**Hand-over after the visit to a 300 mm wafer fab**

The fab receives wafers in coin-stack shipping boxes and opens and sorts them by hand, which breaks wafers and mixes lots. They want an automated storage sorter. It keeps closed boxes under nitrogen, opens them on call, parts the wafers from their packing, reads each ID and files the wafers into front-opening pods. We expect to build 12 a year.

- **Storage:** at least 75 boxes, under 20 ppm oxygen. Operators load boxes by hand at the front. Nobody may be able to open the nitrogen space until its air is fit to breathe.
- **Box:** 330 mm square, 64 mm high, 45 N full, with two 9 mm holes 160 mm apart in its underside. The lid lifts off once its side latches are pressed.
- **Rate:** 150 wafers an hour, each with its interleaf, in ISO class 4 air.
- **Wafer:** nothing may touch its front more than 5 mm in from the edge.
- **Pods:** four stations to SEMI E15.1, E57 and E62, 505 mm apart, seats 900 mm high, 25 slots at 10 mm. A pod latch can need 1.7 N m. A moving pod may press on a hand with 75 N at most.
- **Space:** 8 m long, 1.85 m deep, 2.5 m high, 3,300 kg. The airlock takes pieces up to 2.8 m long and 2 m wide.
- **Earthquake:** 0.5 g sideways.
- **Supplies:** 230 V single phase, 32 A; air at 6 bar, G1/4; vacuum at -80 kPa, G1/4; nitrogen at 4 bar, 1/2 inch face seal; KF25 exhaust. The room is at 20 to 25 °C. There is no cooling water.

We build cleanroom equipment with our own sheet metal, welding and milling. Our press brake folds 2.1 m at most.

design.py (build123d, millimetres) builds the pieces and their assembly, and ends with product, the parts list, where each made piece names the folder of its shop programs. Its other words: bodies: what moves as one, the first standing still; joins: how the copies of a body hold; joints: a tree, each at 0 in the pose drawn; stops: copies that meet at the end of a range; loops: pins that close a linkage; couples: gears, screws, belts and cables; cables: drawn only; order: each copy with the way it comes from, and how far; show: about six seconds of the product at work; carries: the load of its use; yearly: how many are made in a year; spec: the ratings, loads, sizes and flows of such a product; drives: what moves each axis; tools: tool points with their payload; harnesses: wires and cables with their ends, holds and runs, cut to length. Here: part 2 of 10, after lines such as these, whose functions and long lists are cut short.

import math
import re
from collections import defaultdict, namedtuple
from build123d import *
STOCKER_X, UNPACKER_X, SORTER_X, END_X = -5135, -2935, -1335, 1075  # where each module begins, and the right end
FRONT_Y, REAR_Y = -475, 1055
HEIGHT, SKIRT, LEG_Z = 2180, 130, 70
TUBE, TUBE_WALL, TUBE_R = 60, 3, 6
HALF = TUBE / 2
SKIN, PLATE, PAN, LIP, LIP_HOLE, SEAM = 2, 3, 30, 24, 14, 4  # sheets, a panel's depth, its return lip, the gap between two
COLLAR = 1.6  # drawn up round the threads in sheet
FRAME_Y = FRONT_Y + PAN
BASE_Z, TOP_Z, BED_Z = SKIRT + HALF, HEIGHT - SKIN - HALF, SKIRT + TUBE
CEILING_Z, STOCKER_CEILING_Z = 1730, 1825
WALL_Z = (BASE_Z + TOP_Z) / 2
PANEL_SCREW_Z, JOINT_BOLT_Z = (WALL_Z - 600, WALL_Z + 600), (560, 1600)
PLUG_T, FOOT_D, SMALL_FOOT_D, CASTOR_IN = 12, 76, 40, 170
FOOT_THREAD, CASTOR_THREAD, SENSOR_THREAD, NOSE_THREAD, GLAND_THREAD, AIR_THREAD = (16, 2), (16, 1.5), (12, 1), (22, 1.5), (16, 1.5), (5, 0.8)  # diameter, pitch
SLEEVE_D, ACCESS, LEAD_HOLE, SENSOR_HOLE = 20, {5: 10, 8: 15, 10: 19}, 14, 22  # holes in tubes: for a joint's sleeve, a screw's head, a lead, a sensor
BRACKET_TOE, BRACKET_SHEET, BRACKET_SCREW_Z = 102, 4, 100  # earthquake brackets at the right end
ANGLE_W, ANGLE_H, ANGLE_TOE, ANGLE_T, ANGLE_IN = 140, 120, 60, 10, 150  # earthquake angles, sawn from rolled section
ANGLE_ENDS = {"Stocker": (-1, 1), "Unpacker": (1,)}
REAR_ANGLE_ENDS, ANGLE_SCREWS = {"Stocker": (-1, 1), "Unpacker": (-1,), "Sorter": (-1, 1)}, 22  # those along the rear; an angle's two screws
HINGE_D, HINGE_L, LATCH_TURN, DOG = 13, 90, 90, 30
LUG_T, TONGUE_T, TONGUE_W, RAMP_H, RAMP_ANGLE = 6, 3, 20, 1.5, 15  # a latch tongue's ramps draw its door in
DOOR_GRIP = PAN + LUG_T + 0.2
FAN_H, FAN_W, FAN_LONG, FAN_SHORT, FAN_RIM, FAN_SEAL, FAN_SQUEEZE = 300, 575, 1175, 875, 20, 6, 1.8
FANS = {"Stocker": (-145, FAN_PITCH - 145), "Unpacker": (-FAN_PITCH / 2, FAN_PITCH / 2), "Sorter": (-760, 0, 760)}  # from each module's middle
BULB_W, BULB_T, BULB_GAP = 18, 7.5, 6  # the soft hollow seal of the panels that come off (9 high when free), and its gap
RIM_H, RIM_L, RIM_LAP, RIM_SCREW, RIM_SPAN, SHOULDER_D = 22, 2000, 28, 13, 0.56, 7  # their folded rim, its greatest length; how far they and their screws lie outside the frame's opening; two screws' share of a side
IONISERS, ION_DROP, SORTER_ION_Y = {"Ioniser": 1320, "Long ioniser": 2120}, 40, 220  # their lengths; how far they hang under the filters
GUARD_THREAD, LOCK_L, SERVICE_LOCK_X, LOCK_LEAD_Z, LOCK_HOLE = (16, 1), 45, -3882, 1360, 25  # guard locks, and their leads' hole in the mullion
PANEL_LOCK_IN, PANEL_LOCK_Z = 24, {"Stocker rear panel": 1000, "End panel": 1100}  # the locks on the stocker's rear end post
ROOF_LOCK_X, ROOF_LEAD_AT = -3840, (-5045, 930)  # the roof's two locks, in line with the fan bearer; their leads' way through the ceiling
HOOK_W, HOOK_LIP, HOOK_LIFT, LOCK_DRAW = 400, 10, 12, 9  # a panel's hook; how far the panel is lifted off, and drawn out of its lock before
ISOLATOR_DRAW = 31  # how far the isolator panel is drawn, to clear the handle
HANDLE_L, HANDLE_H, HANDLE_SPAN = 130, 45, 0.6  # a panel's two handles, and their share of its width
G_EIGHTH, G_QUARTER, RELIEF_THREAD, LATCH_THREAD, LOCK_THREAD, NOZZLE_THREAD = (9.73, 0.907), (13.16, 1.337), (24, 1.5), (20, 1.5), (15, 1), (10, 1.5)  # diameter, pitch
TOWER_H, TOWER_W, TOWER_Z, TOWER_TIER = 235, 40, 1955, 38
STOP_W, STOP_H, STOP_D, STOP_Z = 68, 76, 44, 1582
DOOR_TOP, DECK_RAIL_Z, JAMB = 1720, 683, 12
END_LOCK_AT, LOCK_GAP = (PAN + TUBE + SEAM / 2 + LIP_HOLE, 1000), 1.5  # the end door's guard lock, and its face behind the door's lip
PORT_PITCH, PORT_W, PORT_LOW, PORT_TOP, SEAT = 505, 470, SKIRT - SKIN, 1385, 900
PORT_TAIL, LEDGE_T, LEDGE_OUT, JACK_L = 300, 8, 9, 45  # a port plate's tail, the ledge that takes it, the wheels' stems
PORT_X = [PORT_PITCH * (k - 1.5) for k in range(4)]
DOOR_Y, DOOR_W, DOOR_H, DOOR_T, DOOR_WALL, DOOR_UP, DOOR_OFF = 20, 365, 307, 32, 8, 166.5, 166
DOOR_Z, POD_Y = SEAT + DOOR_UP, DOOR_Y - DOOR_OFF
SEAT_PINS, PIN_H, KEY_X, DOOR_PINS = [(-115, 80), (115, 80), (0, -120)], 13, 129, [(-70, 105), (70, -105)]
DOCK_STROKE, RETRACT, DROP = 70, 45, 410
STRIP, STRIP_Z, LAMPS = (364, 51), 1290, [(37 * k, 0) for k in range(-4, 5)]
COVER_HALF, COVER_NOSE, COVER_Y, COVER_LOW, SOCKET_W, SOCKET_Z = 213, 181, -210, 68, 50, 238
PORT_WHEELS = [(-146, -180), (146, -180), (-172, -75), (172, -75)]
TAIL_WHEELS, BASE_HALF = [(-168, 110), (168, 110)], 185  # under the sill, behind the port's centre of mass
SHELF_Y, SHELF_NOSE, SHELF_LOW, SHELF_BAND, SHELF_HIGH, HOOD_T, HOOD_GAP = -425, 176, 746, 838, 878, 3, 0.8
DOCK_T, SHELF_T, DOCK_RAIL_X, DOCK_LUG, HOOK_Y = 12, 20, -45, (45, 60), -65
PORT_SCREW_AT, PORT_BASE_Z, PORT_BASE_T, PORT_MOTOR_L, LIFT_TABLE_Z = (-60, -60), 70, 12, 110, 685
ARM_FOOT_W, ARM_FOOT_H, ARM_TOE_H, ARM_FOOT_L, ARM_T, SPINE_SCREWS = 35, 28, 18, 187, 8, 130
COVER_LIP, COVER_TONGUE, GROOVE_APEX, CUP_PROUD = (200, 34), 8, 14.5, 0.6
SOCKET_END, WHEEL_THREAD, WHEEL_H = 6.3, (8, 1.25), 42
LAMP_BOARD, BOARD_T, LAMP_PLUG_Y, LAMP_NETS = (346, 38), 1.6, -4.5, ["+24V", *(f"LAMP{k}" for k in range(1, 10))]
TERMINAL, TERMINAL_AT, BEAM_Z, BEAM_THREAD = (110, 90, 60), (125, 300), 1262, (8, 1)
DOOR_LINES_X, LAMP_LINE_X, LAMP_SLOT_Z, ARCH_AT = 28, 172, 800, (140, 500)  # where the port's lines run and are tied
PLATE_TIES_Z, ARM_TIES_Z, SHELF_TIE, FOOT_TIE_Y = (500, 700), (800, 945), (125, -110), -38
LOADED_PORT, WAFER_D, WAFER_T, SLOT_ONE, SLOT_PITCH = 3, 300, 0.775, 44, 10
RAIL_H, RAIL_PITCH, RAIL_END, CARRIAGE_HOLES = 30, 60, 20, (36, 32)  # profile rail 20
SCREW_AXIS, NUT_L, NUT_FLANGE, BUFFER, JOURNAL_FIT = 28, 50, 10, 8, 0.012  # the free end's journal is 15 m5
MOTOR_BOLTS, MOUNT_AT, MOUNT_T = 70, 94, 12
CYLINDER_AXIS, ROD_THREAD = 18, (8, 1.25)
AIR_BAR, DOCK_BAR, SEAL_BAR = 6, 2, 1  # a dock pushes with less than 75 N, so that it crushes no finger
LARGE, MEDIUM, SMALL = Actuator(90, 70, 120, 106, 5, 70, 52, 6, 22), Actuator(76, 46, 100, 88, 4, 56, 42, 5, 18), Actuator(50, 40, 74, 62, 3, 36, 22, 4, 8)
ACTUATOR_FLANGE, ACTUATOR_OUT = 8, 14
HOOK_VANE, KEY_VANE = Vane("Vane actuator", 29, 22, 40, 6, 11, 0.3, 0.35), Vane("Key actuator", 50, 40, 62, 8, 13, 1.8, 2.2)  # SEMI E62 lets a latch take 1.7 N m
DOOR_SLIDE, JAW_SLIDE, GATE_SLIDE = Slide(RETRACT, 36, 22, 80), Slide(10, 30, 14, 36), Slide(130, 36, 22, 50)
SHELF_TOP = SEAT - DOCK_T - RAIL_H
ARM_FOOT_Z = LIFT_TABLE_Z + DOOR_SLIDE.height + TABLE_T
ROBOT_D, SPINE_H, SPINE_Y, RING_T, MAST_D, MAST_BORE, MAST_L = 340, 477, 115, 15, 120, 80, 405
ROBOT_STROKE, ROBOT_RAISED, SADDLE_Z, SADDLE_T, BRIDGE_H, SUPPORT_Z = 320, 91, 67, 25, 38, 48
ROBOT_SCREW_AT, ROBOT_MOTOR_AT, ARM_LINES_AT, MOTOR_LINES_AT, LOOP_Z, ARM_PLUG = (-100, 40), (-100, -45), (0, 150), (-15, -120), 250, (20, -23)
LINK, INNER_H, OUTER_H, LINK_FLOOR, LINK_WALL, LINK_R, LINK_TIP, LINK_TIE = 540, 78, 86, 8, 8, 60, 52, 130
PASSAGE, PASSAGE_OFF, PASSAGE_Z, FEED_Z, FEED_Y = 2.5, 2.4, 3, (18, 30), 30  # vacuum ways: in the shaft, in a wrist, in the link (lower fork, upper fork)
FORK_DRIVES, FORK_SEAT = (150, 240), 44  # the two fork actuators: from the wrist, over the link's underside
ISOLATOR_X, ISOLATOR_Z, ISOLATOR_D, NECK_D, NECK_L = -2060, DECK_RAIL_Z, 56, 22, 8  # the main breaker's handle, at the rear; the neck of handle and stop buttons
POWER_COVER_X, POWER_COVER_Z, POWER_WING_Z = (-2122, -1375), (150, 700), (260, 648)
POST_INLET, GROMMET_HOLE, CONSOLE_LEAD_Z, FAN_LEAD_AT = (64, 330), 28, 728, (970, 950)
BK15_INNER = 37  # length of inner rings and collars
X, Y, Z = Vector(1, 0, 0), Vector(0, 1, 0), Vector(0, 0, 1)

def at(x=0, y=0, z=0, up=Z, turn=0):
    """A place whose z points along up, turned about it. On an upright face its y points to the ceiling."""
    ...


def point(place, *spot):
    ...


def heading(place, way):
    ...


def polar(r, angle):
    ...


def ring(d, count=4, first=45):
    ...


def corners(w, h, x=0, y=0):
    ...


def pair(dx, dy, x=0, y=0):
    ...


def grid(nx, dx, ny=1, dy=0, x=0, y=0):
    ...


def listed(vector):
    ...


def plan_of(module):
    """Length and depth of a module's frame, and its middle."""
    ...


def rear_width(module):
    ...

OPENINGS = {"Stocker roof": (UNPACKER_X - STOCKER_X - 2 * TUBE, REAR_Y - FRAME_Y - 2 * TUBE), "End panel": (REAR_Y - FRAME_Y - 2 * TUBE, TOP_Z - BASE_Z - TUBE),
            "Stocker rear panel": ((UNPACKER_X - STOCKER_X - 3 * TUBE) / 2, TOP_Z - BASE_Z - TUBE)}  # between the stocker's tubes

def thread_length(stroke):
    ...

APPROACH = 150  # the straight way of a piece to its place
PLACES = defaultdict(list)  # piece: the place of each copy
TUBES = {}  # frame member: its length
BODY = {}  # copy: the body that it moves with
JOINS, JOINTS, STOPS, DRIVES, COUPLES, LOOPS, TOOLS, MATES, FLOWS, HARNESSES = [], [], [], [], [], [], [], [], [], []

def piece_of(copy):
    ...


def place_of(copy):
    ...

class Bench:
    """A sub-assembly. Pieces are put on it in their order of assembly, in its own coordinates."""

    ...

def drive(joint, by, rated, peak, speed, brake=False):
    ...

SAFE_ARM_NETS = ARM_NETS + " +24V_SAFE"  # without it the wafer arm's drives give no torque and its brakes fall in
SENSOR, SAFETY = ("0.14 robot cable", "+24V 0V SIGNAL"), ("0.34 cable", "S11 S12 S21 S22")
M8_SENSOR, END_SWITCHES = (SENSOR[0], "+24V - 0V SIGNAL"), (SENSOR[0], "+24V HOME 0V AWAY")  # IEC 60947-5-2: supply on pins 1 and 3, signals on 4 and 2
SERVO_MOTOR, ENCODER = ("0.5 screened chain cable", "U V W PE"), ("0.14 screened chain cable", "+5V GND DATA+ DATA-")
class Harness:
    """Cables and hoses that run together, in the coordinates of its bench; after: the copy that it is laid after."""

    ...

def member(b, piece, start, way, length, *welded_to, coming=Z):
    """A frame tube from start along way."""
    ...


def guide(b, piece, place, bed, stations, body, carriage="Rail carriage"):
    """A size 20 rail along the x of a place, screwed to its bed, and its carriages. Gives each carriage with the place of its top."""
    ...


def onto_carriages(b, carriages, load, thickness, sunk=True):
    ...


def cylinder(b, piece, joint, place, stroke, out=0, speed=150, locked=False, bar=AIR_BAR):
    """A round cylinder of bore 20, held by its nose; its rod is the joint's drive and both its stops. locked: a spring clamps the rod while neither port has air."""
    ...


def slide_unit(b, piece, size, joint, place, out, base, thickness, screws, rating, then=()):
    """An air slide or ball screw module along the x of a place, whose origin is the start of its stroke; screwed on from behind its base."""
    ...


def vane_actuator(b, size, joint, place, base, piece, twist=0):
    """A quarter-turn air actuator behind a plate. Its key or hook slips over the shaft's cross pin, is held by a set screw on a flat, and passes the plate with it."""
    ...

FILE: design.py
def servo(b, body, place, mount, screw="M5x16"):
    parts = b.unit(heading(place, -Z), ("Braked servo", place), ("Braked servo shaft", place, body))
    back = place * at(0, 0, -7.5, -Z)
    for u, v in ring(MOTOR_BOLTS):  # each is laid into its corner's groove from the side
        b.screw(screw, back, [(u, v)], parts[0], mount, then=[heading(back, Vector(4 * u, 4 * v))])
    return parts


def screw_axis(b, piece, joint, place, bed, stroke, out, lead, carrier, end_wall):
    """A 20 mm ball screw along the x of a place on its bed: nut in the carrier, buffers, BF15 and BK15 supports, coupling and servo motor."""
    s, long, spin = b.within(place), thread_length(stroke), joint + " screw"
    axis = at(0, 0, SCREW_AXIS, X)
    flange = axis * Pos(0, 0, BUFFER + out)
    screw, nut = s.unit(-X, (piece, axis, spin), (piece + " nut", flange, joint))
    s.screw("M5x20", flange * Rot(180, 0, 0), [polar(25, a) for a in (30, 150, 210, 330)], nut, carrier)
    buffers = [s.put("Screw buffer", axis * Pos(0, 0, z), way, spin, press=screw) for z, way in ((0, -X), (long - BUFFER, X))]
    for name, x, way, spots in (("Free support", -12, -X, pair(0, 54)), ("Fixed support", long, X, pair(15, 54, 15.5))):
        block, inner = s.unit(way, (name, at(x, 0, SCREW_AXIS, -X)), (name + " ring", at(x, 0, SCREW_AXIS, -X), spin))
        JOINS.append([inner, screw, "press"])
        s.screw("M6x50", at(x, 0, 38), spots, block, bed)
    s.put("Support nut", axis * Pos(0, 0, long + BK15_INNER), X, spin)
    coupling = s.put("Bellows coupling", axis * Pos(0, 0, long + 46), X, spin, clamp=screw)
    mount = s.put("Motor mount", axis * Pos(0, 0, long + MOUNT_AT), X)
    s.screw("M5x25", at(long + MOUNT_AT + MOUNT_T, 0, -end_wall / 2, X), pair(80, 0), mount, bed)
    parts = servo(s, spin, at(long + MOUNT_AT + MOUNT_T, 0, SCREW_AXIS, -X), mount)
    JOINS.append([coupling, parts[1], "clamp"])
    s.joint("slide", joint, flange, (-out, stroke - out), [(nut, buffer) for buffer in buffers])
    s.joint("hinge", spin, axis)
    COUPLES.append({"follows": spin, "drive": joint, "ratio": -360 / lead, "between": [screw, nut], "unit": True})
    return parts


def hinges(b, joint, wall, u, heights, side, fixed, door, swing, **more):
    """Weld-on barrel hinges on the face of a wall (x along it, y up), at the door's left (side -1) or right (1) edge."""
    for z in heights:
        place = wall * Pos(u, z, HINGE_D / 2) * Rot(-90, 0, 0) * Rot(0, 90 + 90 * side, 0)  # upside down on the right
        pin, socket = b.unit(heading(wall, Z), ("Hinge pin half", place), ("Hinge socket half", place, joint))
        JOINS.extend([[pin, fixed, "weld"], [socket, door, "weld"]])
    b.joint("hinge", joint, place * Rot(180, 0, 0), (0, swing), **more)


def latch(b, joint, place, door, turn, lever="Door latch", grip=DOOR_GRIP, tongue_turn=0, then=()):
    """A quarter-turn latch through a door; turn: the way its lever points; then: the rest of the tongue's way out."""
    out = heading(place, Z)
    b.hole(door, place, LATCH_THREAD[0], 10)
    parts = b.unit(out, (lever, place * Rot(0, 0, turn), BODY[door]), (lever + " lever", place * Rot(0, 0, turn), joint))
    if lever != "Hatch latch":  # that one is screwed in
        JOINS.append([parts[0], door, "clamp"])
    behind = place * Rot(0, 0, tongue_turn) * at(0, 0, -grip, -Z)
    b.put("Latch tongue", behind, [-20 * out, *then] if then else -20 * out, joint)
    b.screw("M6x10", behind * Pos(0, 0, TONGUE_T), [(0, 0)], [], parts[1], kind="Button screw", then=then)
    b.joint("hinge", joint, place, (0, LATCH_TURN), [parts] * 2, on=BODY[door], holds_by=parts)


def sensor(b, piece, place, holder, depth, way=-Z):
    """An M12 barrel sensor that looks along the z of a place, where its face lies."""
    b.hole(holder, place * Pos(0, 0, 1), SENSOR_THREAD[0], depth + 1)
    return b.put(piece, place, heading(place, way), BODY[holder])


def guard_lock(b, place, holder, depth=2 * PLATE, way=Z):
    """A lock whose spring holds the pin of a hatch or panel until its coil is fed; its face lies at the place."""
    b.hole(holder, place * Pos(0, 0, LOCK_GAP), GUARD_THREAD[0], depth + LOCK_GAP)
    return b.put("Guard lock", place, heading(place, way * (LOCK_L + 5)))


def lock_pin(b, place, leaf, way):
    b.hole(leaf, place, 5, SKIN + COLLAR, "tap")
    return b.put("Lock pin", place, way, BODY[leaf])


def held_open(b, first, bodies, shift):
    """The steps from the first on are done with these doors standing open."""
    for step in b.steps[first:]:
        if "put" in step:
            step["aside"] = {copy: listed(shift) for copy in BODY if BODY[copy] in bodies}


def grommet(b, place, wall):
    b.hole(wall, place, GROMMET_HOLE, TUBE_R)
    return b.put("Grommet", place, heading(place, Z * 12))


def stop_button(b, place, wall):
    """In a sheet it holds by the collar on its neck; on a tube it is screwed."""
    box, _ = b.unit(heading(place, Z), ("Stop guard", place, BODY[wall]), ("Stop button", place, BODY[wall]))
    b.hole(wall, place, NECK_D, TUBE_R)
    if piece_of(wall) in TUBES:
        b.screw("M4x12", place * Pos(0, 0, STOP_D), pair(0, 62), box, wall, STOP_D - 8)
    else:
        JOINS.append([box, wall, "clamp"])
    return box


def signal_tower(b, place, wall):
    tiers = [(f"{colour} lens", place * Pos(0, TOWER_TIER * k, 0)) for colour, k in (("Red", 2), ("Amber", 1))]
    body, *_ = b.unit(heading(place, Z), ("Signal tower", place), *tiers)
    b.screw("M4x16", place * Pos(0, 0, 42), pair(0, TOWER_H - 22), body, wall, 30)
    b.hole(wall, place, LEAD_HOLE, TUBE_R)
    return body


def front_panel(b, piece, field, face, fixings):
    """A folded panel whose lips are screwed on from inside the frame; fixings: frame member, (x, z) spots and the screws' way."""
    panel = b.put(piece, at(field.x, face + PAN, field.z, -Y), -Y)
    for tube, spots, *then in fixings:
        b.screw("M5x12", at(0, face + PAN + TUBE, 0, Y), [(-x, z) for x, z in spots], tube, panel, TUBE - TUBE_WALL, then=then)
    return panel


def lip_spots(field, top, inset=150):
    z = field.z1 - SEAM / 2 - LIP_HOLE if top else field.z0 + SEAM / 2 + LIP_HOLE
    return [(field.x0 + inset, z), (field.x1 - inset, z)]


def sleeves(b, tube, x, y, heights):
    """Tapped sleeves, welded into both walls of a tube, for the screws of the next module."""
    for z in heights:
        b.hole(tube, at(x, y, z, X), SLEEVE_D, TUBE)
    return b.several("Joint sleeve", [at(x, y, z, X) for z in heights], X, weld=tube)


def cabinet_frame(b, module, posts, rings, partition=None):
    """Four posts, rings of rails between them, the floor and the foot plugs, MIG welded.
    posts: front left, front right, rear left, rear right; rings: height and the front, rear, left and right rail; partition: the place of a wall on the right posts."""
    long, deep, x, y = plan_of(module)
    (left, front), _, (right, rear), _ = corners(long - TUBE, deep - TUBE, x, y)
    spots = [(left, front), (right, front), (left, rear), (right, rear)]
    stand = lambda k, *to, coming=Z: member(b, posts[k], (*spots[k], LEG_Z), Z, TOP_Z + HALF - LEG_Z, *to, coming=coming)
    along = lambda k, v, post: [member(b, names[k], (left + HALF, v, z), X, long - 2 * TUBE, post, coming=X) for z, names in rings.items()]
    first = stand(0)
    fronts = along(0, front, first)
    second = stand(1, *fronts, coming=X)
    lefts, rights = ([member(b, names[k], (u, front + HALF, z), Y, deep - 2 * TUBE, post, coming=Y) for z, names in rings.items()] for k, u, post in ((2, left, first), (3, right, second)))
    if partition:
        b.put("Partition", partition, Y, weld=[second, *rights, *fronts])
    third = stand(2, *lefts, coming=Y)
    rears = along(1, rear, third)
    legs = [first, second, third, stand(3, *rears, *rights, coming=X)]
    rails = {z: dict(zip(("front", "rear", "left", "right"), four)) for z, *four in zip(rings, fronts, rears, lefts, rights)}
    floor = b.put(module + " floor", at(x, y, SKIRT - SKIN), -Z, weld=rails[BASE_Z].values())
    for spot, leg in zip(spots, legs):
        b.put("Foot plug", at(*spot, LEG_Z - PLUG_T), -Z, weld=leg)
    return legs, rails, floor


def feet(b, module, base=None, floor=None):
    long, deep, x, y = plan_of(module)
    b.several("Small foot" if module == "Unpacker" else "Levelling foot", [at(*spot) for spot in corners(long - TUBE, deep - TUBE, x, y)], -Z)
    for u, v in corners(long - TUBE, deep - 2 * CASTOR_IN, x, y) if base else ():
        for copy, d in ((floor, CASTOR_THREAD[0] + 1), (base["left" if u < x else "right"], CASTOR_THREAD[0])):
            b.hole(copy, at(u, v, SKIRT - SKIN, -Z), d, TUBE + SKIN)
        b.put("Castor", at(u, v, SKIRT - SKIN, turn=90), -Z)
    for side in ANGLE_ENDS.get(module, ()):
        floor_angle(b, x + side * (long / 2 - ANGLE_IN), FRAME_Y, floor)
    for side in REAR_ANGLE_ENDS[module]:
        floor_angle(b, x + side * (long / 2 - ANGLE_IN), REAR_Y, floor, 180)


def floor_angle(b, x, y, floor, turn=0):
    """A stub under a sill, and the earthquake angle on its face."""
    s = b.within(at(x, y, turn=turn))
    stub = member(s.within(at(0, HALF, turn=90)), "Stub leg", (0, 0, LEG_Z), Z, SKIRT - SKIN - LEG_Z, floor, coming=-Z)
    s.screw("M10x20", at(0, -ANGLE_T, BRACKET_SCREW_Z, -Y), pair(ANGLE_SCREWS, 0), s.put("Floor angle", at(turn=180), -Y), stub)


def floor_bracket(b, x, y, floor):
    """A stub under the sill, and the earthquake bracket that straddles it."""
    s = b.within(at(x, y))
    stub = member(s, "Stub leg", (0, 0, LEG_Z), Z, SKIRT - SKIN - LEG_Z, floor, coming=-Z)
    bracket = s.put("Floor bracket", way=X)
    for side in (-Y, Y):
        s.screw("M6x20", at(0, side.Y * (HALF + BRACKET_SHEET), BRACKET_SCREW_Z, side), [(0, 0)], bracket, stub)


def fan_bearer(b, module, ceiling, rails):
    """A tube from rail to rail between two fan units; the strip of ceiling under their inner edges is welded to it."""
    _, deep, x, _ = plan_of(module)
    member(b, "Cross rail", (x + sum(FANS[module]) / 2, FRAME_Y + TUBE, place_of(ceiling).position.Z + PLATE + HALF), Y, deep - 2 * TUBE, ceiling, rails["front"], rails["rear"])


def twin_fans(b, module, ceiling):
    for u in FANS[module]:
        seat = place_of(ceiling) * Pos(u, 0, PLATE)
        b.put("Long fan unit", seat * Pos(0, 0, FAN_SEAL - FAN_SQUEEZE), rests=b.put("Twin fan gasket", seat, glue=ceiling))


def lift_off_panel(b, piece, place, width, hook=None, rail=None, turn=0):
    """A panel with two handles and the hook by which it hangs on a rail, welded on before it is coated. Gives its bench and the panel."""
    p = b.aside(f"{piece.lower()} {len(PLACES[piece]) + 1}", place)
    panel = p.put(piece, Rot(0, 0, turn))
    p.several("Bow handle", [at(u, 0, SKIN) for u, _ in pair(HANDLE_SPAN * width, 0)], weld=panel)
    if hook:
        p.put(hook, at(0, place_of(rail).position.Z + HALF - WALL_Z), -Z, weld=panel)
    return p, panel


def close_cabinet(b, module, legs, rails, ceiling=None, mullion=None):
    """The sorter's fan filter units; roof and rear panels."""
    long, deep, x, y = plan_of(module)
    if ceiling:
        seat = at(x, y, CEILING_Z + PLATE)
        b.several("Short fan unit", [seat * Pos(u, 0, FAN_SEAL - FAN_SQUEEZE) for u in FANS[module]], rests=b.put("Short fan gasket", seat, glue=ceiling))
    roof = b.put(module + " roof", at(x, y, HEIGHT - SKIN))
    for side, u in (("left", -1), ("right", 1)):
        b.screw("M5x8", at(x + u * (long - TUBE) / 2, y, HEIGHT), pair(0, deep - 400), roof, rails[TOP_Z][side], kind="Button screw")
    for leg, u in ((legs[2], -1), (legs[3], 1)):
        piece, width = module + " rear panel" if (module, u) != ("Unpacker", 1) else "Isolator panel", rear_width(module)
        draw = [ISOLATOR_DRAW * Y] * (piece == "Isolator panel")
        p, panel = lift_off_panel(b, piece, at(x + u * (width + SEAM) / 2, REAR_Y, WALL_Z, Y), width, "Deep panel hook" if draw else "Panel hook", rails[CEILING_Z]["rear"], 90 + 90 * u)
        if u < 0 and not mullion:
            p.put("Seam seal", at(-width / 2, 0, RIM_H / 2 + SKIN, -X), -X, glue=panel)
        b.fit(p, [*draw, HOOK_LIFT * Z, APPROACH * Y])
        seam = [(ring_of_rails["rear"], z) for z, ring_of_rails in rails.items()] + [(mullion, 2 * WALL_Z - CEILING_Z)] * bool(mullion)
        for tube, off, heights in ((leg, (long - TUBE) / 2, PANEL_SCREW_Z), *((tube, HALF / 2, [z]) for tube, z in seam)):
            b.screw("M5x8", at(x + u * off, REAR_Y + SKIN, 0, Y), [(0, z) for z in heights], panel, tube, kind="Button screw")
    if module == "Unpacker":
        b.hole(panel, at(ISOLATOR_X, REAR_Y + SKIN, ISOLATOR_Z, Y), ISOLATOR_D + 2, SKIN)


def close_unpacker(b, legs, rails):
    """The cover goes over the mains gear once this is wired."""
    cover = b.put("Power cover", at(0, FRAME_Y, 0), -350 * Y)
    for z in (BASE_Z, DECK_RAIL_Z):
        b.screw("M5x8", at(sum(POWER_COVER_X) / 2, FRAME_Y - SKIN, z, -Y), [(0, 0)], cover, rails[z]["front"], kind="Button screw")
    held_open(b, -3, ["right door", "right latch"], -1500 * Y)
    close_cabinet(b, "Unpacker", legs, rails)


def panel_lock(piece):
    """The face of the guard lock of the end panel or the stocker's rear panel; its x points away from the rear end post."""
    z = PANEL_LOCK_Z[piece]
    return at(STOCKER_X, REAR_Y - TUBE - PANEL_LOCK_IN, z, -X) if piece == "End panel" else at(STOCKER_X + TUBE + PANEL_LOCK_IN, REAR_Y, z, Y, 180)


def roof_locks():
    """The faces of the guard locks at the front and rear of the stocker's roof; their x points away from the rail."""
    return [at(ROOF_LOCK_X, edge + side * (TUBE + PANEL_LOCK_IN), HEIGHT - SKIN, turn=90 * side) for edge, side in ((FRAME_Y, 1), (REAR_Y, -1))]


def gas_panel(b, piece, seal, place, tubes, rail=None):
    """A panel with a folded rim on a soft seal over an opening of the stocker. Shoulder screws set the seal's gap. tubes: to its left and right, below and above it.
    Its pins lie in guard locks, and an upright one hangs on a rail."""
    w, h = OPENINGS[piece]
    out, strip = heading(place, Z), b.put(seal, place, heading(place, Z), glue=tubes[0])
    p, panel = lift_off_panel(b, piece, place * Pos(0, 0, BULB_GAP), w, rail and "Deep panel hook", rail)
    for lock in ([panel_lock(piece)] if rail else roof_locks()):
        lock_pin(p, p.origin.inverse() * lock * at(0, 0, BULB_GAP, -Z), panel, -Z)
    b.fit(p, [LOCK_DRAW * out, HOOK_LIFT * Z, APPROACH * out] if rail else out)
    through = [strip, panel]
    sides = [pair(0, RIM_SPAN * h, side * (w / 2 + RIM_SCREW)) for side in (-1, 1)] + [grid(1 + (w > 1200), RIM_SPAN * w, y=side * (h / 2 + RIM_SCREW)) for side in (-1, 1)]
    for tube, spots in zip(tubes, sides):
        heads = [place * Pos(u, v, BULB_GAP + SKIN) for u, v in spots]
        for head in heads:
            for copy, play in zip(through, (-0.3, 0.5)):  # the seal closes round the shoulder
                b.hole(copy, head * Pos(0, 0, SKIN), SHOULDER_D + play, BULB_GAP + 2 * SKIN)
            b.hole(tube, head * Pos(0, 0, -BULB_GAP - SKIN), 5, 6, "tap")
        b.several("Panel screw", heads, heading(place, Z * 20))


def close_stocker(b, legs, rails, mullion):
    """Roof, end panel and the rear panel at the gas board come off for service; the skin behind the rack is bonded on with a closed bead of PU sealant."""
    long, _, x, y = plan_of("Stocker")
    base, head, top = rails.values()
    gas_panel(b, "Stocker roof", "Roof seal", at(x, y, HEIGHT - SKIN), [top[side] for side in ("left", "right", "front", "rear")])
    gas_panel(b, "Stocker rear panel", "Rear seal", at(x - (long - TUBE) / 4, REAR_Y, WALL_Z, Y), (mullion, legs[2], base["rear"], top["rear"]), head["rear"])
    b.put("Stocker rear skin", at(x + (long - TUBE) / 4, REAR_Y, WALL_Z, Y), Y, glue=[mullion, legs[3], base["rear"], top["rear"]])
    gas_panel(b, "End panel", "End seal", at(STOCKER_X, y, WALL_Z, -X), (legs[2], legs[0], base["left"], top["left"]), head["left"])


def ioniser(b, piece, ceiling, y):
    """A bar across the filter openings, in the air that falls on the wafers."""
    x, _, z = place_of(ceiling).position
    bar = b.put(piece, at(x, y, z, -Z), [-30 * Z, 200 * Y])
    b.screw("M5x8", at(x, y, z - 3, -Z), pair(IONISERS[piece] + 30, 0), bar, ceiling, kind="Button screw", then=[-120 * Z, 1200 * Y])


def ioniser_socket(copy, side):
    return point(place_of(copy), side * IONISERS[piece_of(copy)] / 2, 0, ION_DROP + 25)


# ---------------------------------------------------------------- load port
TERMINAL_TOP = TERMINAL_AT[1] + TERMINAL[1] / 2


def door_lines(b, terminal, plate, table, foot, arm, mapper, keys, pins):
    """An arch that rolls with the lift, then through the slot and up the arm into the door."""
    h, x, y = Harness(b, b.name + " door", mapper), DOOR_LINES_X, DOOR_Y + DOOR_T - 5.5
    h.end("slide valve", terminal, "fitting", (128, -8, TERMINAL_TOP), Z, Y, pitch=9)
    h.end("key valve", terminal, "fitting", (139, -8, TERMINAL_TOP), Z, Y, pitch=9)
    h.end("vacuum", terminal, "fitting", (117, -8, TERMINAL_TOP), Z)
    h.end("input", terminal, "JST XH 3", (105, -8, TERMINAL_TOP), Z, Y, keyed="by its length")
    h.end("slide", table, "fitting", (DOOR_SLIDE.width / 2, -105, ARM_FOOT_Z - 5), X, Y, pitch=9)
    h.end("slide switches", table, "lead", (DOOR_SLIDE.width / 2, -80, ARM_FOOT_Z - 5), X)
    switches = ("slide switches", "left switches", "right switches")
    for k, name in enumerate(switches):
        h.end(name + " input", terminal, "JST XH 4", (95 - 10 * k, -8, TERMINAL_TOP), Z, Y, keyed="numbered sleeves")
        h.cable(name + " input", name, *END_SWITCHES)
    h.end("mapper", mapper, "lead", (0, DOOR_Y + 59, DOOR_Z + DOOR_H / 2 + 16), Y)
    for name, key, pin, side, (u, v) in zip(("left", "right"), keys, pins, (-1, 1), DOOR_PINS):
        h.end(name + " key", key, "fitting", (side * (KEY_X - KEY_VANE.body / 2), y - 6, DOOR_Z), -side * X, Z, pitch=9)
        h.end(name + " switches", key, "lead", (side * KEY_X, y - 4, DOOR_Z - KEY_VANE.body / 2), -Z)
        h.end(name + " cup", pin, "fitting", (u, DOOR_Y + DOOR_WALL + 7, DOOR_Z + v + 8 * side), side * Z)
    h.hold("arch", (ARCH_AT[0], DOOR_Y - 7, ARCH_AT[1]), Z, tie=plate)
    h.hold("foot", (x, FOOT_TIE_Y, ARM_FOOT_Z + ARM_FOOT_H / 2), Z, tie=foot)
    for name, z in zip(("arm", "door"), ARM_TIES_Z):
        h.hold(name, (x, y, z), Z, tie=arm)
    for name in ("slide valve", "key valve", "vacuum", "input", *(name + " input" for name in switches)):
        h.run(name, "arch")
    h.run("arch", 440, (ARCH_AT[0], 5, 720), (85, -15, 795), "foot", (x + 3, 4, 680), "arm", "door")
    h.run("foot", (38, -48, 690), (58, -85, 700), "slide")
    h.run("foot", (36, -42, 685), (56, -66, 692), "slide switches")
    h.run("door", (10, 42, 992), (-95, 42, 995), "left switches")
    h.run("door", (42, 44, 992), (105, 44, 998), "right switches")
    h.run("door", (x, 42, 1060), (60, 40, 1100), "right key", (0, 36, 1050), "left key")
    h.run("door", (30, 42, 1010), (55, 36, 1030), "right cup", (20, 34, 1075), "left cup")
    h.run("door", (5, y, 1100), (0, 56, 1150), (0, 104, 1210), "mapper")
    h.hoses("slide valve", "slide", 2)
    h.hoses("key valve", "right key", 2)
    h.hoses("right key", "left key", 2)
    h.hoses("vacuum", "right cup")
    h.hoses("right cup", "left cup")
    h.cable("input", "mapper", *SENSOR)


def dock_lines(b, terminal, plate, shelf, ram, hook, seat, board, beam, pod_y):
    """Up the plate: to the dock's cylinder, hook and seat sensor under the shelf, and behind the plate to lamps and protrusion sensor."""
    h, under, edge = Harness(b, b.name + " dock", "@" + b.name + " shelf"), SHELF_TOP - SHELF_T, DOOR_W / 2 + 20
    nose_y, side = POD_Y - DOCK_STROKE + DOCK_LUG[1] - 34, DOCK_LUG[0] + 13.5
    h.end("dock valve", terminal, "fitting", (150, -8, TERMINAL_TOP), Z, Y, pitch=9)
    h.end("hook valve", terminal, "fitting", (161, -8, TERMINAL_TOP), Z, Y, pitch=9)
    h.end("outputs", terminal, "JST XH 10", (174, 1, TERMINAL_TOP), Z, Y)
    for name, z in (("seat input", 15), ("beam input", 35)):
        h.end(name, terminal, "JST XH 3", (TERMINAL_AT[0] + TERMINAL[0] / 2, 5, TERMINAL_TOP - z), X, Y, keyed="by its length")
    for name, z in (("dock switches", 55), ("hook switches", 75)):
        h.end(name + " input", terminal, "JST XH 4", (TERMINAL_AT[0] + TERMINAL[0] / 2, -9, TERMINAL_TOP - z), X, Y, keyed="numbered sleeves")
        h.cable(name + " input", name, *END_SWITCHES)
    h.end("dock switches", ram, "lead", (side, nose_y - 30 - DOCK_STROKE / 2, under - CYLINDER_AXIS), X)
    h.end("hook switches", hook, "lead", (11, pod_y + HOOK_Y, SEAT - DOCK_T - 22), -Z)
    h.end("rod end", ram, "fitting", (side, nose_y - 8, under - CYLINDER_AXIS), X)
    h.end("cap end", ram, "fitting", (side, nose_y - 52 - DOCK_STROKE, under - CYLINDER_AXIS), X)
    h.end("hook", hook, "fitting", (0, pod_y + HOOK_Y, SEAT - DOCK_T - 22), -Z, Y, pitch=9)
    h.end("seat", seat, "lead", (0, pod_y, SEAT - 26), -Z)
    h.end("lamps", board, "JST XH 10", (0, 17, STRIP_Z + LAMP_PLUG_Y), Y, ref="J1")
    h.end("beam", beam, "lead", (6, PAN + 7, BEAM_Z), X)
    for name, z in zip(("low", "high"), PLATE_TIES_Z):
        h.hold(name, (LAMP_LINE_X, DOOR_Y - 7, z), Z, tie=plate)
    h.hold("shelf", (*SHELF_TIE, under - 6), Y, tie=shelf)
    h.pad("sill", (edge, PAN + 4, SEAT + 10), Z, plate)
    h.pad("jamb", (edge, PAN + 4, BEAM_Z - 90), Z, plate)
    h.pad("head", (90, PAN + 4, BEAM_Z), X, plate)
    for name in ("dock valve", "hook valve"):
        h.run(name, "low")
    h.run("outputs", "low", cover="braid")
    for name in ("seat input", "beam input"):
        h.run(name, (200, 5, TERMINAL_TOP + 10), "low")
    for name in ("dock switches input", "hook switches input"):
        h.run(name, (202, -9, TERMINAL_TOP + 10), "low")
    h.run("low", "high", (150, -30, 805), "shelf", cover="braid")
    h.run("shelf", "rod end")
    h.run("shelf", (110, -270, under - 14), "cap end")
    h.run("shelf", 330, (115, -200, 795), (50, pod_y / 2 - 150, 772), (0, pod_y + HOOK_Y, 820), "hook")
    h.run("shelf", (112, -215, under - 14), "dock switches")
    h.run("shelf", 320, (118, -195, 798), (58, pod_y / 2 - 148, 778), (11, pod_y + HOOK_Y, 820), "hook switches")
    h.run("shelf", 285, (112, -165, 800), (50, pod_y / 2 - 85, 780), (0, pod_y, 825), "seat")
    h.run("high", (LAMP_LINE_X, PAN - 5, LAMP_SLOT_Z), (LAMP_LINE_X + 5, PAN + 7, LAMP_SLOT_Z + 40), "sill", "jamb", "head", cover="braid")
    h.run("head", "beam")
    h.run("head", (25, PAN + 20, STRIP_Z - 10), "lamps")
    h.hoses("dock valve", "rod end")
    h.hoses("dock valve", "cap end")
    h.hoses("hook valve", "hook", 2)
    h.cable("seat input", "seat", *SENSOR)
    h.cable("beam input", "beam", *SENSOR)
    h.wires("outputs", "lamps", "AWG26", " ".join(LAMP_NETS), 0.06)


def base_lines(b, terminal, base, motor, socket, last):
    """From the terminal's underside to the lift's motor and the service socket."""
    h, bottom, deck = Harness(b, b.name + " base", last), TERMINAL_TOP - TERMINAL[1], PORT_BASE_Z + PORT_BASE_T
    h.end("drive", terminal, "JST XH 6", (84, -6, bottom), -Z, X)
    h.end("service", terminal, "JST XH 4", (104, -10, bottom), -Z, X)
    h.end("motor", motor, "lead", (PORT_SCREW_AT[0] + 28.5, PORT_SCREW_AT[1], deck + 25), X)
    h.end("socket", socket, "JST XH 4", (0, COVER_Y + 20, SOCKET_Z), Y, X)
    h.end("count", terminal, "JST PH 4", (124, -10, bottom), -Z, X)
    h.end("encoder", motor, "lead", (PORT_SCREW_AT[0] + 28.5, PORT_SCREW_AT[1], deck + 12), X)
    h.pad("base", (85, -70, deck + 5), Y, base)
    h.run("drive", (84, -10, deck + 55), "base", (55, -115, deck + 12), (10, -75, deck + 22), "motor")
    h.run("service", (98, -12, deck + 55), "base", (75, -135, deck + 55), (25, -105, SOCKET_Z - 35), "socket")
    h.run("count", (112, -12, deck + 55), "base", (55, -122, deck + 7), (8, -80, deck + 10), "encoder")
    h.cable("count", "encoder", "0.14 screened cable", ENCODER[1])
    h.cable("drive", "motor", "0.34 cable", "A+ A- B+ B- BRAKE+ BRAKE-", 2)
    h.cable("service", "socket", "0.14 cable", "+24V 0V TX RX")

def load_port(n):
    """Shelf with dock and hook, door with two keys on a retract slide and a screw lift, covers and lamps."""
    b, name = Bench(f"port {n}", at(PORT_X[n - 1])), lambda what: f"port {n} {what}"
    docked = DOCK_STROKE * (n == LOADED_PORT)
    pod_y, back = POD_Y - DOCK_STROKE + docked, at(0, PAN, 0, Y)
    plate = b.put("Port plate", at(0, PAN, PORT_LOW, -Y))
    board = b.put("Lamp board", at(0, 10, STRIP_Z, -Y), -Y)
    lamps = b.aside(name("lamp strip"), at(0, 3, STRIP_Z, -Y))
    lamps.put("Lamp lens", way=-Z, glue=lamps.put("Lamp strip", glue=plate))
    b.fit(lamps, -Y)
    beam = b.put("Protrusion sensor", at(0, PAN, BEAM_Z, Y), Y)
    front = at(TERMINAL_AT[0], DOOR_Y, TERMINAL_AT[1], -Y)
    terminal = b.put("Port terminal", front, -Y)
    b.screw("M4x12", front * Pos(0, 0, 3), pair(0, TERMINAL[1] + 18), terminal, plate)

    # Door lift
    sx, sy = PORT_SCREW_AT
    carriages = guide(b, "Door rail", at(sx, DOOR_Y, LIFT_TABLE_Z + 30 - DROP / 2, -Y, 90), plate, [DROP / 2], name("lift"))
    lift = b.aside(name("lift block"), body=name("lift"))
    block = lift.put("Lift block", at(sx, DOOR_Y - RAIL_H, LIFT_TABLE_Z))
    table, top = slide_unit(lift, "Door slide", DOOR_SLIDE, name("retract"), at(0, -95, LIFT_TABLE_Z, turn=90), 0, block, 12, ("M4x16", pair(90, 0)), (100, 120, 60))
    b.fit(lift, -Y)
    onto_carriages(b, carriages, block, 11, False)
    foot = b.put("Door arm foot", at(0, DOOR_Y + DOOR_T, ARM_FOOT_Z), 200 * Y, name("retract"))
    b.screw("M5x25", top * Pos(0, 0, ARM_TOE_H), pair(DOOR_SLIDE.table - 20, 0), foot, table, grip=ARM_TOE_H)
    seat, flange = at(sx, sy, PORT_BASE_Z + PORT_BASE_T), at(sx, sy, LIFT_TABLE_Z - 20)
    motor, screw, nut = b.unit(-Z, ("Door motor", seat), ("Door motor screw", seat, name("screw")), ("Door motor nut", flange, name("lift")))
    b.screw("M4x16", flange * Rot(180, 0, 0), pair(0, 32), nut, block)
    base = b.put("Wheel base", at(0, DOOR_Y, PORT_BASE_Z), -Y)
    b.screw("M6x20", back, pair(PORT_TAIL - 60, 0, 0, PORT_BASE_Z + PORT_BASE_T / 2), plate, base)
    b.screw("M5x20", at(sx, sy, PORT_BASE_Z, -Z), pair(47, 47), base, motor, grip=PORT_BASE_T)
    b.several("Port wheel", [at(*spot, PORT_BASE_Z) for spot in PORT_WHEELS] + [at(*spot, WHEEL_H) for spot in TAIL_WHEELS], -Z)
    b.joint("slide", name("lift"), flange, (-DROP, 0), [(foot, plate)] * 2, after={name("retract"): RETRACT})
    b.joint("hinge", name("screw"), seat)
    COUPLES.append({"follows": name("screw"), "drive": name("lift"), "ratio": -36, "between": [screw, nut], "unit": True})
    drive(name("lift"), (motor, screw), 400, 550, 150, True)

    # Shelf and dock
    s, under = b.aside(name("shelf")), SHELF_TOP - SHELF_T
    shelf = s.put("Shelf plate", at(0, DOOR_Y, under))
    s.put("Screw bush", at(sx, sy, under), -Z, press=shelf)
    carriages = guide(s, "Dock rail", at(DOCK_RAIL_X, POD_Y + 20 - DOCK_STROKE / 2, SHELF_TOP, turn=90), shelf, [docked - DOCK_STROKE / 2], name("dock"), "Short carriage")
    d = s.aside(name("dock plate"), at(0, pod_y, SEAT), name("dock"))
    dock = d.put("Dock plate")
    d.several("Seat pin", [at(*spot) for spot in SEAT_PINS], press=dock)
    d.put("Dock lug", at(*DOCK_LUG, -DOCK_T), -Z, press=dock)
    hook = vane_actuator(d, HOOK_VANE, name("hook"), at(0, HOOK_Y, -DOCK_T), dock, "Pod hook", 90)
    seated = sensor(d, "Proximity sensor", at(0, 0, 0), dock, DOCK_T)
    s.fit(d, Z)
    onto_carriages(s, carriages, dock, DOCK_T)
    nose = at(DOCK_LUG[0], POD_Y - DOCK_STROKE + DOCK_LUG[1] - 34, under - CYLINDER_AXIS, Y, 180)
    ram = cylinder(s, "Dock cylinder", name("dock"), nose, DOCK_STROKE, docked, 70, bar=DOCK_BAR)
    s.screw("M4x16", nose * at(0, 14, 6, Y), pair(34, 0), ram, shelf, 24)
    b.fit(s, [15 * Z, -500 * Y])
    b.screw("M8x25", back, grid(2, 240, y=under + SHELF_T / 2), plate, shelf)
    d.tool(dock, (0, 0, 0), 9)

    # Door
    d = b.aside(name("door"), at(0, DOOR_Y, DOOR_Z, -Y), name("retract"))
    door = d.put("Port door")
    pins = d.several("Door pin", [at(u, v, turn=math.copysign(90, -v)) for u, v in DOOR_PINS], -Z, press=door)
    for pin, spot in zip(pins, DOOR_PINS):
        d.put("Door cup", at(*spot), press=pin)
    keys = [vane_actuator(d, KEY_VANE, name(side + " key"), at(x, 0, -DOOR_WALL), door, "Latch key") for side, x in (("left", -KEY_X), ("right", KEY_X))]
    a = b.within(at(0, DOOR_Y, DOOR_Z, -Y), name("retract"))
    arm = a.put("Door arm", at(0, 0, -DOOR_T - ARM_T), -450 * X)
    a.screw("M6x20", at(0, 0, -DOOR_T), [(0, 0), (0, -SPINE_SCREWS)], arm, foot)
    mapper = sensor(a, "Mapping sensor", at(0, DOOR_H / 2 + 16, -14), arm, 30)
    b.fit(d, -Y)
    a.screw("M4x16", at(0, 0, -DOOR_T - ARM_T, -Z), [*pair(DOOR_W - 14, 0, 0, 100), (0, 5 - DOOR_H / 2)], arm, door, 4)

    # Covers
    cover = b.put("Port cover", at(0, DOOR_Y, COVER_LOW), -Y)
    b.screw("M4x10", at(0, COVER_Y + COVER_LIP[1] - 10, COVER_LOW, -Z), pair(COVER_LIP[0] - 40, 0), cover, base, kind="Button screw")
    socket = b.put("Port socket", at(0, COVER_Y, SOCKET_Z, -Y), -Y, clamp=cover)  # by its own spring clips
    c = b.aside(name("shelf cover"), at(0, DOOR_Y, SHELF_LOW))
    hood = c.put("Shelf cover")
    c.put("Shelf tray", way=-Z, glue=hood)
    b.fit(c, -Y)
    b.screw("M4x10", at(0, -15, SHELF_TOP + 3), pair(164, 0), hood, shelf, kind="Button screw")
    MATES.extend([[dock, "load port", listed(point(b.origin, 0, pod_y, SEAT)), [0, 0, 1]], [door, "port door", listed(point(b.origin, 0, DOOR_Y, DOOR_Z)), [0, -1, 0]]])
    dock_lines(b, terminal, plate, shelf, ram, hook, seated, board, beam, pod_y)
    door_lines(b, terminal, plate, table, foot, arm, mapper, keys, pins)
    base_lines(b, terminal, base, motor, socket, mapper)
    return b, plate, terminal


def pod(b):
    """The docked pod; its door hangs on the keys and goes with the port's."""
    s = b.within(at(PORT_X[LOADED_PORT - 1], POD_Y, SEAT), f"port {LOADED_PORT} dock")
    s.put("Pod door", at(0, DOOR_OFF, DOOR_UP, -Y), -Y, f"port {LOADED_PORT} retract")
    p = s.aside("pod")
    shell, *_ = p.unit(Z, ("Pod shell", at()), ("Pod handle", at(183, -30)), ("Pod handle", at(-183, -30)))
    JOINS.extend([shell, f"Seat pin-{3 * LOADED_PORT - k}", "rests"] for k in range(3))
    p.put("Wafer", at(0, 0, SLOT_ONE), Y, rests=shell)
    s.fit(p, [12 * Z, -500 * Y])
    drawn_back = [f"port {LOADED_PORT} {body}" for body in ("retract", "left key", "right key")]
    b.steps[-1]["aside"] = {copy: [0, RETRACT, 0] for copy in BODY if BODY[copy] in drawn_back}


# ---------------------------------------------------------------- wafer robot and aligner
def bearing(b, place, way, shaft, housing):
    inner, outer = b.unit(way, ("Wrist bearing inner", place, BODY[shaft]), ("Wrist bearing outer", place, BODY[housing]))
    JOINS.extend([[inner, shaft, "press"], [outer, housing, "press"]])


def plug(b, face, copy, spots=((0, 0),)):
    """Set screws, sealed with thread lock, shut the mouths of drilled vacuum ways."""
    b.screw("M3x3", face, spots, [], copy, kind="Set screw")


def joint_lines(b, name, benches, links, drives, length, height, nets):
    """48 V and the bus go on from actuator to actuator through their hollow shafts, where they twist. Gives the harness, laid as far as the outer link."""
    h, under = Harness(b, name, drives[-1]), (LINK_FLOOR + height - MEDIUM.length) / 2
    h.end("shoulder", drives[0], "lead", (30, 0, -LARGE.length), -Z, Y)
    neck = [point(b.origin, *spot) for spot in ((15, 0, -LARGE.length - 20), (0, 0, -LARGE.length), (0, 0, 10))]
    h.b = benches[0]
    h.end("elbow", drives[1], f"Micro-Fit 2x{len(nets.split())}", (length - MEDIUM.body / 2, 0, height - 20), -X, Y, fitted_in_place=True)
    h.hold("inner link", (LINK_TIE, 12, LINK_FLOOR + 2), X, tie=links[0])
    h.run("shoulder", *neck, (35, 0, 40), "inner link")
    h.run("inner link", "elbow", cover="braid")
    knee = [point(h.b.origin, length + u, 0, z) for u, z in ((-75, height - 35), (-45, under), (-12, under), (0, height - 32), (0, height + 10))]
    h.b = benches[1]
    h.hold("outer link", (LINK_TIE, 12, LINK_FLOOR + 2), X, tie=links[1])
    h.run("elbow", *knee, (35, 0, 40), "outer link")
    h.arm_wires("shoulder", "elbow", nets, 2)
    return h


def arm_lines(b, inner, outer, foot, spine, gland, links, drives):
    """48 V, the bus and two vacuum hoses: up behind the spine, in a hanging loop to the saddle, and up the mast."""
    h, saddle = Harness(b, "robot arm", "@robot top ring"), SADDLE_Z + ROBOT_RAISED + SADDLE_T
    h.end("base", foot, "Micro-Fit 5", (0, *ARM_PLUG), Y, X, fitted_in_place=True, mates="sorter motion.arm")
    h.end("vacuum", foot, "fitting", (22, *ARM_PLUG), Y, X, pitch=10, mates="sorter motion.forks")
    h.end("shoulder", drives[0], "lead", (-30, 0, saddle + MAST_L - LARGE.length), -Z, Y)
    h.pad("back", (0, SPINE_Y + 25, LOOP_Z - 60), Z, spine)
    h.hold("edge", (90, SPINE_Y + 8, LOOP_Z), Z, tie=spine)
    h.hold("gland", (0, 0, saddle + 20), Z, by=gland)
    for name in ("base", "vacuum"):
        h.run(name, (0, ARM_LINES_AT[1] - 25, -50), (*ARM_LINES_AT, -9), (0, SPINE_Y + 30, 60), "back", cover="braid")
    h.run("back", (45, SPINE_Y + 28, LOOP_Z + 50), "edge", 405, (90, 100, 120), (45, 50, 70), (0, 0, 130), "gland", "shoulder", cover="braid")
    h.arm_wires("base", "shoulder", SAFE_ARM_NETS, 3)
    neck = [point(b.origin, 0, 0, saddle + MAST_L + z) for z in (-LARGE.length, 10)]
    h.b = inner
    h.hold("inner link", (LINK_TIE, 0, LINK_FLOOR + 4), X, tie=links[0])
    knee = [point(inner.origin, *spot) for spot in ((LINK - 60, 0, LINK_FLOOR + 6), (LINK - 15, 0, LINK_FLOOR + 9), (LINK, 0, 45), (LINK, 0, INNER_H + 10))]
    h.run("gland", *neck, (45, 0, 35), "inner link")
    h.b = outer
    h.hold("outer link", (LINK_TIE, 0, LINK_FLOOR + 4), X, tie=links[1])
    h.run("inner link", *knee, (45, 0, 35), "outer link")
    j = joint_lines(b.within(at(0, 0, saddle + MAST_L)), "robot joints", (inner, outer), links, drives, LINK, INNER_H, SAFE_ARM_NETS)
    for fork, actuator, back, side in zip(("upper", "lower"), drives[2:], FORK_DRIVES, (-1, 1)):
        j.end(fork + " drive", actuator, "Micro-Fit 2x5" if fork == "lower" else "Micro-Fit 5", (LINK - back, 28, FORK_SEAT + ACTUATOR_FLANGE), Z, X)
        h.end(fork + " fork", links[1], "fitting", (LINK, side * FEED_Y, FORK_SEAT), Z)
        h.pad(fork + " wall", (LINK - 200, side * 41.5, 66), X, links[1])
        h.run("outer link", (195, side * 25, 48), (250, side * 40, 64), fork + " wall", (LINK - 35, side * 35, 74), fork + " fork")
        h.hoses("vacuum", fork + " fork")
    for kind, names in (("ends", ("shoulder", "upper fork", "lower fork")), ("holds", ("inner link", "outer link", "upper wall", "lower wall"))):
        for name in names:
            h.words[kind][name]["after"] = drives[-1]
    j.run("outer link", (240, 24, 72), "lower drive", (LINK - sum(FORK_DRIVES) / 2, 32, 78), "upper drive")
    j.arm_wires("elbow", "lower drive", SAFE_ARM_NETS, 0.6, True)
    j.arm_wires("lower drive", "upper drive", SAFE_ARM_NETS, 0.3, True)
